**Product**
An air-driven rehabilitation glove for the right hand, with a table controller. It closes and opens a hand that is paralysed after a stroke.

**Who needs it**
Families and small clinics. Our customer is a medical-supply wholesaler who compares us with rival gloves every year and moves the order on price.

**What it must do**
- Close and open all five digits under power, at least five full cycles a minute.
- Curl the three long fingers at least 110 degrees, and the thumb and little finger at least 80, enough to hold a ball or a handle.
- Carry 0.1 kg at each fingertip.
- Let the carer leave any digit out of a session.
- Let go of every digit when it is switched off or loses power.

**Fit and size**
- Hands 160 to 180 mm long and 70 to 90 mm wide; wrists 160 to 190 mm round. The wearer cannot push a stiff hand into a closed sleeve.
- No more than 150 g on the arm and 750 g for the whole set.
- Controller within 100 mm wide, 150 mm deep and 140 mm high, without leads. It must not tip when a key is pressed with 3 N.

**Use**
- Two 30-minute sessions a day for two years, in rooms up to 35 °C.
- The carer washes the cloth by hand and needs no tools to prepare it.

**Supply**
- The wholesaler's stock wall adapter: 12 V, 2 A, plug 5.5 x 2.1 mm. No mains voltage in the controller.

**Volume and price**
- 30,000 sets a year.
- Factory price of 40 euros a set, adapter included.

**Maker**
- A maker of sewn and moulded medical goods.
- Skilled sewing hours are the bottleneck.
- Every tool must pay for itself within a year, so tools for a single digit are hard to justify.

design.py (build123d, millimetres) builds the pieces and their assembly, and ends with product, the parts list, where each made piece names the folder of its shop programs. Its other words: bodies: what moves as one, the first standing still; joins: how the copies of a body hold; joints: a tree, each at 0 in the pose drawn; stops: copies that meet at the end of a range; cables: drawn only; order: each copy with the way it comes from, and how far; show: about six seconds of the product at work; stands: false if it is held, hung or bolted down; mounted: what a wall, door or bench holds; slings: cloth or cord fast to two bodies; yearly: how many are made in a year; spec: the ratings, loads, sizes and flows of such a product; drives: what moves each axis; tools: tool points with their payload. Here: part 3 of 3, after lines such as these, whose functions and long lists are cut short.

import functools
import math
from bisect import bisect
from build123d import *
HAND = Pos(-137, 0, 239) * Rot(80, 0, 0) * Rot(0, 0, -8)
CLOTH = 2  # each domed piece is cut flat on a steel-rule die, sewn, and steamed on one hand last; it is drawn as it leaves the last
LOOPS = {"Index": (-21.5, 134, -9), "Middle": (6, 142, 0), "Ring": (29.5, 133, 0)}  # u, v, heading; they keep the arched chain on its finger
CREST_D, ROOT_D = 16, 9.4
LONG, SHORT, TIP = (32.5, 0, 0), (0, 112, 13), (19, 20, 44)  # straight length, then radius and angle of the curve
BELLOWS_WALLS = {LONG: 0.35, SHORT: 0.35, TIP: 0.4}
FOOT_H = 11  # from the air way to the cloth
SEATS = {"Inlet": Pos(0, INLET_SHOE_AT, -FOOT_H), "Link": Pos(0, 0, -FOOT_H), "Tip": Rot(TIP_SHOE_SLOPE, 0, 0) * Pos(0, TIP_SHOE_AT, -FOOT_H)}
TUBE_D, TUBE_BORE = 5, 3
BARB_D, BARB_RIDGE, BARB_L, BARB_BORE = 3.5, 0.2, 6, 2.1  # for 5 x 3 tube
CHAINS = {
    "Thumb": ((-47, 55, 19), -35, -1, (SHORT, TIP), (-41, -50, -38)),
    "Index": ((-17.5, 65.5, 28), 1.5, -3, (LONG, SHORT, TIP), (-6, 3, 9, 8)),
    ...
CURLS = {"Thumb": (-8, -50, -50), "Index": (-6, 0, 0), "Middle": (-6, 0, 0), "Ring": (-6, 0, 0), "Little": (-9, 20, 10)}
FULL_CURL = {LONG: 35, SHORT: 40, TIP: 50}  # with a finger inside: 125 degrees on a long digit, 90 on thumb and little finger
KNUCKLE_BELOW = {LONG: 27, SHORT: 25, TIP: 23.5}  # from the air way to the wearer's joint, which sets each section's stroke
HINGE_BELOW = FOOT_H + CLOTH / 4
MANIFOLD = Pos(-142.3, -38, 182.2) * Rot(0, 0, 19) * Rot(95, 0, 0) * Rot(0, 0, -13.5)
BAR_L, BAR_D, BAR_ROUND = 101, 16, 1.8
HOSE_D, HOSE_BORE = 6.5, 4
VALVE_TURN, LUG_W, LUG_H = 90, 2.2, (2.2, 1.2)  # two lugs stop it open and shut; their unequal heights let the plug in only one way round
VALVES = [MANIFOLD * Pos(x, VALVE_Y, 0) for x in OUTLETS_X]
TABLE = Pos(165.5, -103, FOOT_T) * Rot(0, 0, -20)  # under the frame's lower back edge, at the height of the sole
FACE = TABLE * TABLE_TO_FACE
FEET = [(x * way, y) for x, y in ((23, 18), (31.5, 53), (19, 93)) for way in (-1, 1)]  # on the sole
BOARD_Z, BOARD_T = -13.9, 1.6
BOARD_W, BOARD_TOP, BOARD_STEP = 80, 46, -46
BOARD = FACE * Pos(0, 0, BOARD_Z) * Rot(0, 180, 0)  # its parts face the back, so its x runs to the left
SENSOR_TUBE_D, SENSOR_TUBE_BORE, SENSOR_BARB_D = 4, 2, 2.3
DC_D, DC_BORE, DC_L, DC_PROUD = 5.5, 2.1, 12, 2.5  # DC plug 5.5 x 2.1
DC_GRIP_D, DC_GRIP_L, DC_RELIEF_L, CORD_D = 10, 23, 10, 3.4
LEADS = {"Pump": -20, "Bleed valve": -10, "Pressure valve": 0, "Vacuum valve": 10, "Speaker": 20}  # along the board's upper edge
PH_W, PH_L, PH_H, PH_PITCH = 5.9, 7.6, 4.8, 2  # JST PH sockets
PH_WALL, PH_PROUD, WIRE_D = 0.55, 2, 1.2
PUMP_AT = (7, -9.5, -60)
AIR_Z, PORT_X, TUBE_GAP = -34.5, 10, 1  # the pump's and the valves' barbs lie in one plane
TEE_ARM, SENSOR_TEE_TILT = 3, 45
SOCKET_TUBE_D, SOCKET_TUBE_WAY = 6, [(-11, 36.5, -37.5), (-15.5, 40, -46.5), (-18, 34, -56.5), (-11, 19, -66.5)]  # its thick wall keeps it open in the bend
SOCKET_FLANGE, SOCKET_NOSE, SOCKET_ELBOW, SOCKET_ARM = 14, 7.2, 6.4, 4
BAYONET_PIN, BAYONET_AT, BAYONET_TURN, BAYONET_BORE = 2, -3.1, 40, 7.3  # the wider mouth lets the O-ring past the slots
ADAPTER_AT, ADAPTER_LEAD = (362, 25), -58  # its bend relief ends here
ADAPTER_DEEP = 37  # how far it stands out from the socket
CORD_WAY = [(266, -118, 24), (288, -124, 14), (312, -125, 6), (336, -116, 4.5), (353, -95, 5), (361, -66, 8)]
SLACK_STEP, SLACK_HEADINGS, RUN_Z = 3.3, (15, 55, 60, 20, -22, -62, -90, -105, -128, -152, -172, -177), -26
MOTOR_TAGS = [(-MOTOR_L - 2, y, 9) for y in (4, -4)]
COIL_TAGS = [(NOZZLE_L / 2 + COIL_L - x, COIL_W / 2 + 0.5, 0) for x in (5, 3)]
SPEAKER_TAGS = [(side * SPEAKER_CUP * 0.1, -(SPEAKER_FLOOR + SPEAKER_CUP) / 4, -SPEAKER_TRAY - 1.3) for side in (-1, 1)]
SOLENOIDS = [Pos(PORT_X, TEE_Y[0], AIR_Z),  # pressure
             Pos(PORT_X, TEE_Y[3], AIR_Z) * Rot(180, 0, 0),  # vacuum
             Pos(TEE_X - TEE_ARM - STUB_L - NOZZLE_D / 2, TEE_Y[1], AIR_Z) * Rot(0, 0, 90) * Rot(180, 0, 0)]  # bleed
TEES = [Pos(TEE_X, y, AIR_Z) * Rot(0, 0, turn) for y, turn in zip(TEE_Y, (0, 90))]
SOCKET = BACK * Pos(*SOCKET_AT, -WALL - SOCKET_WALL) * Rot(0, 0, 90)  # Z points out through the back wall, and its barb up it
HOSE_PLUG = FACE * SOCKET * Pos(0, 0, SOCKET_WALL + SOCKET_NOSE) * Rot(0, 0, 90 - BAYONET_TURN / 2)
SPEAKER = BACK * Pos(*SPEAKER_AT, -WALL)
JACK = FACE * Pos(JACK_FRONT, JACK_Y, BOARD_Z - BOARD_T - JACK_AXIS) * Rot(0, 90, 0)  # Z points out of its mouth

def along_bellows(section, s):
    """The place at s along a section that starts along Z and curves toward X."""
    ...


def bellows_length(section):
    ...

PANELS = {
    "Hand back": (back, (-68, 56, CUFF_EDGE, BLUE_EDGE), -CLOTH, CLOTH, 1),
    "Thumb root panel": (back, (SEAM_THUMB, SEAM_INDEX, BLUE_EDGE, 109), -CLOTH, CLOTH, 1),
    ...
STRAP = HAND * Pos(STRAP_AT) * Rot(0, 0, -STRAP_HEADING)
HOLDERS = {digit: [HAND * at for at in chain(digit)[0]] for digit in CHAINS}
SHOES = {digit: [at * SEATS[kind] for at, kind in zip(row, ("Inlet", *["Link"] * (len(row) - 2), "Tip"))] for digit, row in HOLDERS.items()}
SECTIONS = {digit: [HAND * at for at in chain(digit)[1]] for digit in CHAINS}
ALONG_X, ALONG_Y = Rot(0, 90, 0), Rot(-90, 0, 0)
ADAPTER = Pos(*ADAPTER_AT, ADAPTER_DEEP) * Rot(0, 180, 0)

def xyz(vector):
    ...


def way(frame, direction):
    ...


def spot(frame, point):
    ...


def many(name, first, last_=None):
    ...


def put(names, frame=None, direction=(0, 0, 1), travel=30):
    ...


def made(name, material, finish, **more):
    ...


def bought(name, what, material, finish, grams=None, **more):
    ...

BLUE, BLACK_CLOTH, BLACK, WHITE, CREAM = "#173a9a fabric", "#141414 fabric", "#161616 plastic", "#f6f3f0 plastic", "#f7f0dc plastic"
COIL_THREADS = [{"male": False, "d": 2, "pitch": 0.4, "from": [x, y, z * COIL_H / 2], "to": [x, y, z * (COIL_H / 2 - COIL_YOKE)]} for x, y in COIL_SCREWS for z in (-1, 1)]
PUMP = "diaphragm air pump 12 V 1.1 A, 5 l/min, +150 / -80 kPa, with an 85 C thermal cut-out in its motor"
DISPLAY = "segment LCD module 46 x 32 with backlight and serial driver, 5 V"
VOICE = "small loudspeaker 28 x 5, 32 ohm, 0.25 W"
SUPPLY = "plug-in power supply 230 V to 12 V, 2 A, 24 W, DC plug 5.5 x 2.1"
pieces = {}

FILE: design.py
for entry in [
    *[made(name, "fabric", BLACK_CLOTH if name == "Hand back" else BLUE) for name in (*PANELS, "Finger loop", "Thumb strap")],  # faced neoprene
    *[made(name, "fabric", BLACK_CLOTH) for name in ("Cuff", "Cuff flap", "Cuff hook tape", "Hook patch")],  # loop-faced neoprene and hook tape
    made("Wrist band", "fabric", "#1c1c1c fabric"),
    *[made(f"{kind} holder", "acetal (POM)" if kind == "Tip" else "PA6", BLACK) for kind in (*SEATS, "Short inlet")], made("Holder shoe", "acetal (POM)", BLACK),
    made("Long bellows", "LDPE", BLACK, flexible=True), *[made(f"{kind} bellows", "LDPE", BLACK, flexible=True, set=True) for kind in ("Short", "Tip")],
    bought("Neck ring", "seamless crimp ring, round section 1.2, soft aluminium, closed to a bore of 10.1", "aluminium", "aluminium", 0.1),
    made("Valve body", "ABS", "#f1eee2 plastic"), made("Valve seal", "silicone", "#dfe6ea rubber"), made("Valve plug", "acetal (POM)", "#faf8f0 plastic"),
    made("Manifold", "ABS", CREAM), made("Manifold cap", "ABS", CREAM), made("Hose plug", "acetal (POM)", WHITE), made("Air socket", "ABS", WHITE),
    made("Wedge body", "ABS", WHITE), made("Front frame", "ABS", WHITE), made("Face panel", "PC", "#050505 plastic"), made("Chassis", "PA6-GF30", "grey plastic"),
    made("Display window", "PC", "clear"), made("Pump sleeve", "silicone", "dark grey rubber"), made("Display gasket", "foam", "black foam"), made("Touch spring", "stainless steel 304", "stainless steel"), made("Control board", "FR4", "green"),
    *[bought(f"{digit} tube", f"silicone tube 5 x 3, black, cut to length for the {digit.lower()}", "silicone", "black rubber", tube=TUBE_D) for digit in CHAINS],
    bought("Hose", "soft PVC hose 6.5 x 4, black, cut to length", "PVC", "black rubber", tube=HOSE_D, flexible=True),
    bought("Stub tube", "silicone tube 5 x 3, cut to 13", "silicone", "#dfe6ea rubber", tube=TUBE_D), bought("Socket tube", "silicone tube 6 x 3, cut to 73", "silicone", "#dfe6ea rubber", tube=SOCKET_TUBE_D),
    bought("Sensor tube", "silicone tube 4 x 2, cut to 76", "silicone", "#dfe6ea rubber", tube=SENSOR_TUBE_D),
    {"O-ring": {"bought": "ORING 4x1.5", "material": "rubber NBR"}, "Case screw": {"bought": "TAPPING 2.9x13"}, "Inner screw": {"bought": "TAPPING 2.9x9.5"}, "Valve screw": {"bought": "ISO7045 M2x4"}, "Foot": {"bought": "FOOT 8x2.2"}},  # the M2 screws come with a locking patch
    bought("Pump motor", PUMP, "steel", "zinc steel", 70), bought("Pump head", PUMP, "PBT-GF30", "black plastic", 22),
    bought("Solenoid valve", "miniature solenoid air valve 3/2, -80 to 150 kPa, 12 V 2 W, barbs for 3 mm bore", "steel", "zinc steel", 16, threads=COIL_THREADS),
    bought("Bleed valve", "miniature solenoid air valve 2/2, open at rest, -80 to 150 kPa, 12 V 1.5 W, barb for 3 mm bore", "steel", "zinc steel", 15, threads=COIL_THREADS),
    bought("Relief valve", "miniature relief valve 130 kPa, barb for 3 mm bore", "acetal (POM)", "white plastic", 2),
    bought("Vacuum breaker", "miniature vacuum relief valve -75 kPa, barb for 3 mm bore", "acetal (POM)", "blue plastic", 2),
    bought("Pressure sensor", "pressure sensor XGZP6899D, -100 to 200 kPa, I2C, 5 V", "PPS-GF40", "black plastic", 1.2),
    bought("Sensor tee", "barbed reducing tee for 3 and 2 mm bore", "PP", "white plastic", 0.3), bought("Cross", "barbed cross for 3 mm bore", "PP", "white plastic", 0.4),
    bought("Silencer", "foam silencer cap for a 3 mm port", "foam", "grey foam", 0.1), bought("Tee", "barbed tee for 3 mm bore", "PP", "white plastic", 0.3),
    bought("Speaker basket", VOICE, "zinc steel", "zinc steel", 5.2), bought("Speaker cone", VOICE, "paper or polyester film", "black", 0.16, flexible=True),
    bought("Speaker gasket", VOICE, "grey board", "grey", 0.08), bought("Speaker terminals", VOICE, "epoxy board with solder pads", "green", 0.03),
    bought("Display glass", DISPLAY, "glass", "#86a6ab paint", 10), bought("Display backlight", DISPLAY, "acrylic", "white plastic", 7),
    bought("Power socket", "board power jack DC-005 for a 5.5 x 2.1 plug, sprung sleeve contact, 24 V 2.5 A", "pbt", "black plastic", 1.7),
    bought("Power barrel", "DC plug 5.5 x 2.1, moulded on the supply's lead", "brass, nickel plated", "nickel", 1.2), bought("Power plug", "DC plug 5.5 x 2.1, moulded on the supply's lead", "PVC", "black plastic", 3),
    bought("Plug-in power supply case", SUPPLY, "black plastic", "black plastic", 125), bought("Plug-in power supply pins", SUPPLY, "brass, nickel plated", "nickel", 2.3),
    bought("USB socket", "micro-USB B socket, for boards", "stainless steel 304", "nickel", 0.3),
    bought("Lead socket", "JST PH side-entry socket S2B-PH-K, 2 A", "PA6", "white plastic", 0.2), bought("Lead plug", "JST PH plug PHR-2, 2 A", "PA6", "#efe9d8 plastic", 0.1),
]:
    pieces |= entry

# Each bending place is a hinge that its bellows makes. The bellows pushes along its air way and the cloth pulls back as hard, 13 mm below:
# a couple, which is the same about the drawn hinge and about the wearer's joint. A drive is rated by what is left of it at full curl on a finger,
# where the sections have lengthened by 16.5, 17.5 and 20.5 mm, and the cloth under each by 9 or 10 mm (a quarter, which takes about 5 N).
# The sensor stops the pump at +120 and -65 kPa, however many hand valves are open; the two safety valves open at +130 and -75 kPa.
# On their guides the sections bow out above 220 kPa when held straight, and above 155 kPa wherever else a finger stops them.
# Under suction the cloth goes slack and the finger's bones bear the pull: 7.7 N about the wearer's joint, 0.21 N m at the knuckle and 0.18 at the tip.
WORKING_MPA, RELIEF_MPA = 0.12, 0.13
LEVER = FOOT_H + CLOTH
THRUST_AREA = math.pi / 4 * ((CREST_D + ROOT_D) / 2 - BELLOWS_WALLS[TIP]) ** 2
FOLD_RATES = {LONG: (0.34, 0.52), SHORT: (0.36, 0.58), TIP: (0.43, 0.68)}  # N/mm; the folds stiffen as they open: the mean over the stroke, and at its end
SPEED, FINGERTIP_KG = 15, 0.1  # the pump fills all five digits in 3.5 s; the bleed valve vents them, and the pump empties them in 1.5 s, in a cycle of 10 s


def torque(section, pressure):
    (mean, last_), curl = FOLD_RATES[section], math.radians(FULL_CURL[section])
    thrust = pressure * THRUST_AREA - mean * KNUCKLE_BELOW[section] * curl
    bending = last_ * THRUST_AREA / (2 * math.pi) * curl
    return round((thrust * LEVER - bending) / 1000, 3)


bodies, joints, drives, slings, joins, tools, flows, chains, sewing = {"hand": []}, [], [], [], [], [], [], [], []
counts, curls = {}, {}


def copy_of(name):
    counts[name] = counts.get(name, 0) + 1
    return f"{name}-{counts[name]}"


for number, (digit, (_, _, _, sections, rolls)) in enumerate(CHAINS.items(), 1):
    stretch, heading, roll = CURLS[digit]
    places = ("root", "middle", "tip") if len(sections) == 3 else ("root", "tip")
    body, holder, cloth = "hand", copy_of("Inlet holder" if sections[0] == LONG else "Short inlet holder"), "Hand back-1"
    steps, shoe = [put(holder)], copy_of("Holder shoe")
    joins += [[shoe, "Hand back-1", "sew"], [holder, shoe, "snap"], [holder, f"{digit} tube-1", "press"], [f"Valve body-{number}", f"{digit} tube-1", "press"], [f"Valve body-{number}", "Manifold-1", "glue"],
              [f"Valve seal-{number}", f"Valve body-{number}", "press"], [f"Valve plug-{number}", f"Valve body-{number}", "snap"]]
    curls[digit] = []
    for k, (place, section) in enumerate(zip(places, sections)):
        name, link, sleeve = f"{digit.lower()} {place}", f"{digit.lower()} link {k + 1}", f"{digit} {place} panel-1"
        bellows_ = copy_of({LONG: "Long", SHORT: "Short", TIP: "Tip"}[section] + " bellows")
        following, next_shoe, limits = copy_of("Tip holder" if section == TIP else "Link holder"), copy_of("Holder shoe"), (stretch, FULL_CURL[section])
        middle = (SECTIONS[digit][k] * along_bellows(section, 0.45 * bellows_length(section))).position
        rings = [copy_of("Neck ring"), copy_of("Neck ring")]
        bodies[body].append(rings[0])
        bodies[link] = [bellows_, following, next_shoe, rings[1], sleeve]
        joints.append({"name": name, "type": "hinge", "on": body, "moves": link, "at": xyz(middle + Vector(way(HOLDERS[digit][k], (0, 0, -HINGE_BELOW)))),
                       "axis": way(HAND * Rot(0, 0, -heading) * Rot(0, roll, 0), (-1, 0, 0)), "range": list(limits), "flexes": bellows_})
        drives.append({"joint": name, "by": [holder, bellows_], "rated": torque(section, WORKING_MPA), "peak": torque(section, RELIEF_MPA), "speed": SPEED})
        slings.append([sleeve, body, link])
        joins += [*[[part, bellows_, "crimp"] for part in (holder, following, *rings)], [following, next_shoe, "snap"]]
        joins += [[cloth, sleeve, "sew"], [next_shoe, sleeve, "sew"]] + ([[shoe, sleeve, "sew"]] if k else [])  # a shoe is tacked on both sides of its seam
        steps += [{"group": f"{name} section", "steps": [put(bellows_), put(rings[0], HOLDERS[digit][k], (0, -1, 0), 6), put(rings[1], HOLDERS[digit][k + 1], (0, 1, 0), 6)]},
                  put(f"@{name} section", HOLDERS[digit][k], (0, 1, 0), 22), put(following, HOLDERS[digit][k + 1], (0, 1, 0), 22)]  # both rings are then crimped
        sewing.append(put(sleeve, HAND))
        curls[digit].append((name, limits))
        if place == "middle":
            bodies[link].append(loop := copy_of("Finger loop"))
            joins.append([loop, sleeve, "sew"])
        body, holder, shoe, cloth = link, following, next_shoe, sleeve
    bodies[body].append(f"{digit} pocket-1")
    joins.append([f"{digit} pocket-1", cloth, "sew"])
    tools.append({"on": holder, "at": spot(HOLDERS[digit][-1], (0, 0, 0)), "payload_kg": FINGERTIP_KG})
    chains += [{"group": f"{digit.lower()} chain", "steps": steps}, put(f"@{digit.lower()} chain", HAND * Rot(0, 0, -CHAINS[digit][1]) * Rot(0, rolls[1], 0))]
    valve = f"{digit.lower()} valve"
    bodies[valve] = [f"Valve plug-{number}"]
    joints.append({"name": valve, "type": "hinge", "on": "hand", "moves": valve, "at": spot(VALVES[number - 1], (0, 0, 0)), "axis": way(MANIFOLD, (0, 0, -1)), "range": [0, VALVE_TURN], "holds_by": [f"Valve plug-{number}", f"Valve seal-{number}"]})
    flows.append({"of": "air", "bar": 10 * RELIEF_MPA, "in": spot(MANIFOLD, (0, -BAR_D / 2, 0)), "out": spot(HOLDERS[digit][-1], (0, -2, 0)), "open": {valve: 0}, "shut": {valve: VALVE_TURN}, "bore": 1.5})
flows.append({"of": "air", "bar": 10 * RELIEF_MPA, "in": spot(FACE * TEES[0], (TEE_ARM + BARB_L + TUBE_GAP / 2, 0, 0)), "out": spot(MANIFOLD, (0, -BAR_D / 2, 0)), "bore": 1.5})  # from the pressure valve through the hose

ROOTS = [f"{digit} root panel-1" for digit in CHAINS]
joins += [[a, b, "sew"] for a, b in zip(ROOTS, ROOTS[1:])]
joins.append(["Thumb pocket-1", ROOTS[0], "sew"])
slings.append(["Thumb pocket-1", "thumb link 1", "thumb link 2"])  # it spans the thumb's joint
# Cuff and band are sewn on at the thumb's side, the flap at the other. Flap, band and thumb strap close by hook and loop.
joins += [[a, b, "sew"] for a, b in (("Hand back-1", "Cuff-1"), ("Hand back-1", "Cuff flap-1"), ("Cuff flap-1", "Cuff hook tape-1"), ("Cuff-1", "Wrist band-1"),
                                     ("Cuff-1", "Thumb strap-1"), ("Thumb strap-1", "Hook patch-1"))]
joins += [["Manifold cap-1", "Manifold-1", "glue"], ["Hose-1", "Manifold-1", "glue"], ["Hose-1", "Hose plug-1", "press"], ["O-ring-1", "Air socket-1", "press"], ["O-ring-1", "Hose plug-1", "press"],
          ["Air socket-1", "Wedge body-1", "glue"], ["Speaker gasket-1", "Wedge body-1", "glue"], ["Face panel-1", "Front frame-1", "glue"], ["Display window-1", "Face panel-1", "glue"], ["Display gasket-1", "Display window-1", "glue"]]
joins += [[sleeve, "Pump motor-1", "press"] for sleeve in many("Pump sleeve", 2)]
joins.append(["Power barrel-1", "Power socket-1", "press"])  # a sprung contact holds it
joins += [[foot, "Wedge body-1", "glue"] for foot in many("Foot", len(FEET))]
joins += [[part, "Control board-1", "solder"] for part in ("Display backlight-1", "Power socket-1", "USB socket-1", "Pressure sensor-1", *many("Lead socket", 5))]
joins += [[f"Lead plug-{k}", f"Lead socket-{k}", "press"] for k in range(1, 6)] + [[f"Silencer-{k}", f"Solenoid valve-{k}", "press"] for k in (1, 2)]
AIR_LINES = {"Stub tube-1": ("Pump head-1", "Solenoid valve-1"), "Stub tube-2": ("Pump head-1", "Solenoid valve-2"), "Stub tube-3": ("Bleed valve-1", "Tee-2"), "Stub tube-4": ("Solenoid valve-1", "Tee-1"),
             "Stub tube-5": ("Solenoid valve-2", "Cross-1"), "Stub tube-6": ("Tee-1", "Tee-2"), "Stub tube-7": ("Tee-2", "Sensor tee-1"), "Stub tube-8": ("Sensor tee-1", "Cross-1"),
             "Stub tube-9": ("Tee-1", "Relief valve-1"), "Stub tube-10": ("Cross-1", "Vacuum breaker-1"), "Sensor tube-1": ("Sensor tee-1", "Pressure sensor-1"), "Socket tube-1": ("Cross-1", "Air socket-1")}
joins += [[line, end, "press"] for line, ends in AIR_LINES.items() for end in ends]

order = [
    put("Wedge body-1"), put(many("Foot", len(FEET)), TABLE, (0, 0, -1), 10), put([f"Speaker {part}-1" for part in ("basket", "cone", "gasket", "terminals")], FACE, travel=60),
    {"put": ["Air socket-1"], "path": [way(FACE * SOCKET, (0, 0, -SOCKET_NOSE - 0.8)), way(FACE, (0, 0, 75))]},
    {"group": "air unit", "steps": [  # each tube is pushed straight onto its barb
        put("Chassis-1"),
        {"group": "air line", "steps": [put("Tee-1"), *[put(name, FACE, (0, 1, 0), 10) for name in ("Stub tube-6", "Tee-2", "Stub tube-7", "Sensor tee-1", "Stub tube-8", "Cross-1")],
                                        put(["Stub tube-4", "Stub tube-5"], FACE, (1, 0, 0), 10), put(["Stub tube-3", "Stub tube-9", "Stub tube-10"], FACE, (-1, 0, 0), 10),
                                        put(["Bleed valve-1", "Relief valve-1", "Vacuum breaker-1"], FACE, (-1, 0, 0), 10)]},
        put("@air line", FACE), put(many("Valve screw", 5, 6), FACE, (0, 0, -1), 12),
        {"group": "pump", "steps": [put(["Pump motor-1", "Pump head-1"]), put("Pump sleeve-2", FACE, (-1, 0, 0), 45), put("Pump sleeve-1", FACE, (-1, 0, 0), 20),
                                    put("Stub tube-1", FACE, (0, -1, 0), 10), put("Stub tube-2", FACE, (0, 1, 0), 10),
                                    put("Solenoid valve-1", FACE, (0, -1, 0), 10), put("Solenoid valve-2", FACE, (0, 1, 0), 10), put(many("Silencer", 2), FACE, (1, 0, 0), 10)]},
        put("@pump", FACE, (1, 0, 0), 75), put(many("Valve screw", 4), FACE, (0, 0, -1), 12)]},
    put("@air unit", FACE, travel=70), put(many("Inner screw", 7, 10), FACE), {"put": ["Socket tube-1"], "in_place": "threaded"},
    {"group": "front", "steps": [
        put("Front frame-1"), put("Display window-1", FACE, travel=10), put("Face panel-1", FACE, travel=10), put("Display gasket-1", FACE, (0, 0, -1)), put(many("Touch spring", 6), FACE, (0, 0, -1)),
        {"group": "board", "steps": [put("Control board-1"), put(["Display glass-1", "Display backlight-1"], FACE), put(["Power socket-1", "USB socket-1", "Pressure sensor-1", *many("Lead socket", 5)], BOARD)]},
        put("@board", BOARD), put(many("Inner screw", 6), BOARD), put(many("Lead plug", 5), FACE, (0, 1, 0), 10)]},
    {"put": ["Sensor tube-1"], "in_place": "threaded"}, put("@front", FACE), put(many("Case screw", 4), FACE, (0, 0, -1), 35),
    {"group": "glove", "steps": [
        put("Hand back-1"), *sewing,
        *[put(f"Holder shoe-{k}", at) for k, at in enumerate((at for row in SHOES.values() for at in row), 1)],  # tacked on while the back still lies open
        put([*[f"{digit} pocket-1" for digit in CHAINS], *many("Finger loop", len(LOOPS))], HAND, (0, 0, -1)),
        put("Cuff-1", HAND, (0, 0, -1)),
        {"group": "flap", "steps": [put("Cuff flap-1"), put("Cuff hook tape-1", HAND)]}, put("@flap", HAND, (0, 0, -1)),
        {"group": "strap", "steps": [put("Thumb strap-1"), put("Hook patch-1", HAND, (0, 0, -1), 10)]}, put("@strap", STRAP, (0, 1, 0), 90), *chains,
        *[{"put": [f"{digit} tube-1"], "in_place": "threaded"} for digit in CHAINS], {"put": ["Wrist band-1"], "in_place": "wound"},
        {"group": "valve bar", "steps": [put("Manifold-1"), put("Manifold cap-1", MANIFOLD, (-1, 0, 0), 10), put(many("Valve body", 5), MANIFOLD, (0, 1, 0), 10),
                                         put(many("Valve seal", 5), MANIFOLD, travel=15), put(many("Valve plug", 5), MANIFOLD, travel=20)]},
        put("@valve bar", MANIFOLD, (0, -1, 0), 15)]},
    {"group": "plug", "steps": [put("Hose plug-1"), put("O-ring-1", HOSE_PLUG, (0, 0, -1), 10)]},
    put("@plug", HOSE_PLUG, travel=15) | {"turn": {"at": spot(HOSE_PLUG, (0, 0, 0)), "axis": way(HOSE_PLUG, (0, 0, 1)), "angle": BAYONET_TURN}},
    put("@glove", HAND), {"put": ["Hose-1"], "in_place": "threaded"},  # the hose is on manifold and plug before the plug goes in
    put(["Power barrel-1", "Power plug-1"], JACK, travel=20), put(["Plug-in power supply case-1", "Plug-in power supply pins-1"], Location()),
]


def cable(d, finish, start, through, end):
    """From one place to another; it leaves both along their Z."""
    points = [start.position, *map(Vector, through), end.position]
    headings = [way(start, (0, 0, 1)), *[xyz(((b - a).normalized() + (c - b).normalized()).normalized()) for a, b, c in zip(points, points[1:], points[2:])], way(end, (0, 0, -1))]
    return {"d": d, "finish": finish, "through": [["hand", xyz(point), heading] for point, heading in zip(points, headings)]}


def pair(name, through, apart, unit, tags, facing):
    """The red and the black wire from a plug on the board to the tags of a unit."""
    wires = []
    for side, colour, tag in zip((-1, 1), ("#c0281e", "#161616"), tags):
        x, y, z = LEADS[name] + side * PH_PITCH / 2, BOARD_TOP + PH_PROUD, BOARD_Z - BOARD_T - PH_H / 2
        steps = [Vector(0, SLACK_STEP, 0).rotate(Axis.X, heading) for heading in SLACK_HEADINGS]
        loop = [sum(steps[:k + 1], Vector(x, y, z)) for k in range(len(steps))] + [(x, y - SLACK_STEP, RUN_Z)]
        run = [Vector(point) + Vector(apart) * side for point in through]
        wires.append(cable(WIRE_D, f"{colour} plastic", FACE * Pos(x, y, z) * ALONG_Y, [spot(FACE, point) for point in loop + run], FACE * unit * Pos(tag) * facing))
    return wires


# Supply: the adapter gives 12 V, 2 A through its lead, the power socket and a slow 2 A fuse; a regulator on the board makes 5 V, 0.3 A.
# 12 V, behind the main transistor: pump (1.1 A, with its thermal cut-out), bleed valve (0.13 A), pressure valve and vacuum valve (0.17 A each),
#       each switched by a transistor with a flyback diode and reached by its own pair of wires from a JST PH socket (2 A).
#       Pressure and vacuum valve shut the glove's line at rest, and are powered only while the pump runs.
# 5 V:  microcontroller with its watchdog, five touch pads under the springs, the power key's own touch chip, the display on its pin row,
#       the pressure sensor on the I2C pins, and the voice chip, whose transistor reaches the speaker by the fifth pair.
# Stopping: the power key's chip opens the main transistor, whatever the microcontroller does. The pump stops, and the bleed valve,
#       which is open at rest, vents each digit whose hand valve is open; a shut hand valve has vented its own. A pulled plug does the same.
cables = [
    cable(CORD_D, "black rubber", JACK * Pos(0, 0, DC_PROUD + DC_GRIP_L + DC_RELIEF_L), CORD_WAY, ADAPTER * Pos(0, ADAPTER_LEAD, ADAPTER_DEEP / 2) * Rot(90, 0, 0)),
    *pair("Pump", [(-23, 38, -29), (-27, 33, -40), (-32, 21, -48), (-35.8, 2, -50)], (0.5, -0.3, -0.9), Pos(PUMP_AT), MOTOR_TAGS[::-1], Rot(0, -90, 0)),
    *pair("Bleed valve", [(-12, 18, RUN_Z), (-15, 5, -29.5)], (0.7, -0.5, 0), SOLENOIDS[2], COIL_TAGS[::-1], ALONG_Y),
    *pair("Pressure valve", [(4, 20, RUN_Z), (22, -6, RUN_Z), (29.5, -19, -27)], (1, 0, 0), SOLENOIDS[0], COIL_TAGS, ALONG_Y),
    *pair("Vacuum valve", [(13, 22, RUN_Z), (19, 8, -27.5), (26, 4.5, -32)], (0.4, 1, 0.6), SOLENOIDS[1], COIL_TAGS[::-1], ALONG_Y),
    *pair("Speaker", [(18, 37, -28.5), (9, 33, -36), (1.5, 32.5, -46)], (1, 0, 0), SPEAKER, SPEAKER_TAGS, Rot(125, 0, 0)),
]


def pose(share, digits=tuple(CHAINS)):
    """So much of these digits' curl, or of their stretch if negative."""
    return {name: round(abs(share) * limits[share > 0], 1) for digit in digits for name, limits in curls[digit]}


def hand_valves(angle, digits):
    return {f"{digit.lower()} valve": angle for digit in digits}


product = {
    "name": "Pneumatic hand rehabilitation glove with controller",
    "yearly": 30000,
    "pieces": pieces,
    "bodies": bodies,
    "joins": joins,
    "joints": joints,
    "stops": [{"joint": f"{digit.lower()} valve", "at": at, "between": [f"Valve plug-{k}", f"Valve body-{k}"]} for k, digit in enumerate(CHAINS, 1) for at in (0, VALVE_TURN)],
    "slings": slings,
    "cables": cables,
    "drives": drives,
    "tools": tools,
    "order": order,
    "show": [{"move": pose(1), "seconds": 2}, {"move": pose(-0.8), "seconds": 1.6},
             {"move": pose(0) | hand_valves(VALVE_TURN, ("Middle", "Ring", "Little")), "seconds": 0.8},
             {"move": pose(1, ("Thumb", "Index")), "seconds": 1.3}, {"move": pose(0), "seconds": 1.1}, {"move": hand_valves(0, CHAINS), "seconds": 0.5}],
    "stands": False,
    "mounted": ["Hand back-1", "Cuff-1"],  # the wearer's hand carries the glove
    "spec": {"grams": 660, "volts": 12, "watts": 18, "flows": flows,
             "loads": [{"in": name, "bar": 10 * RELIEF_MPA} for name in ("Manifold-1", "Long bellows-1")] + [{"joint": "index valve", "newtons": 20}]},
}
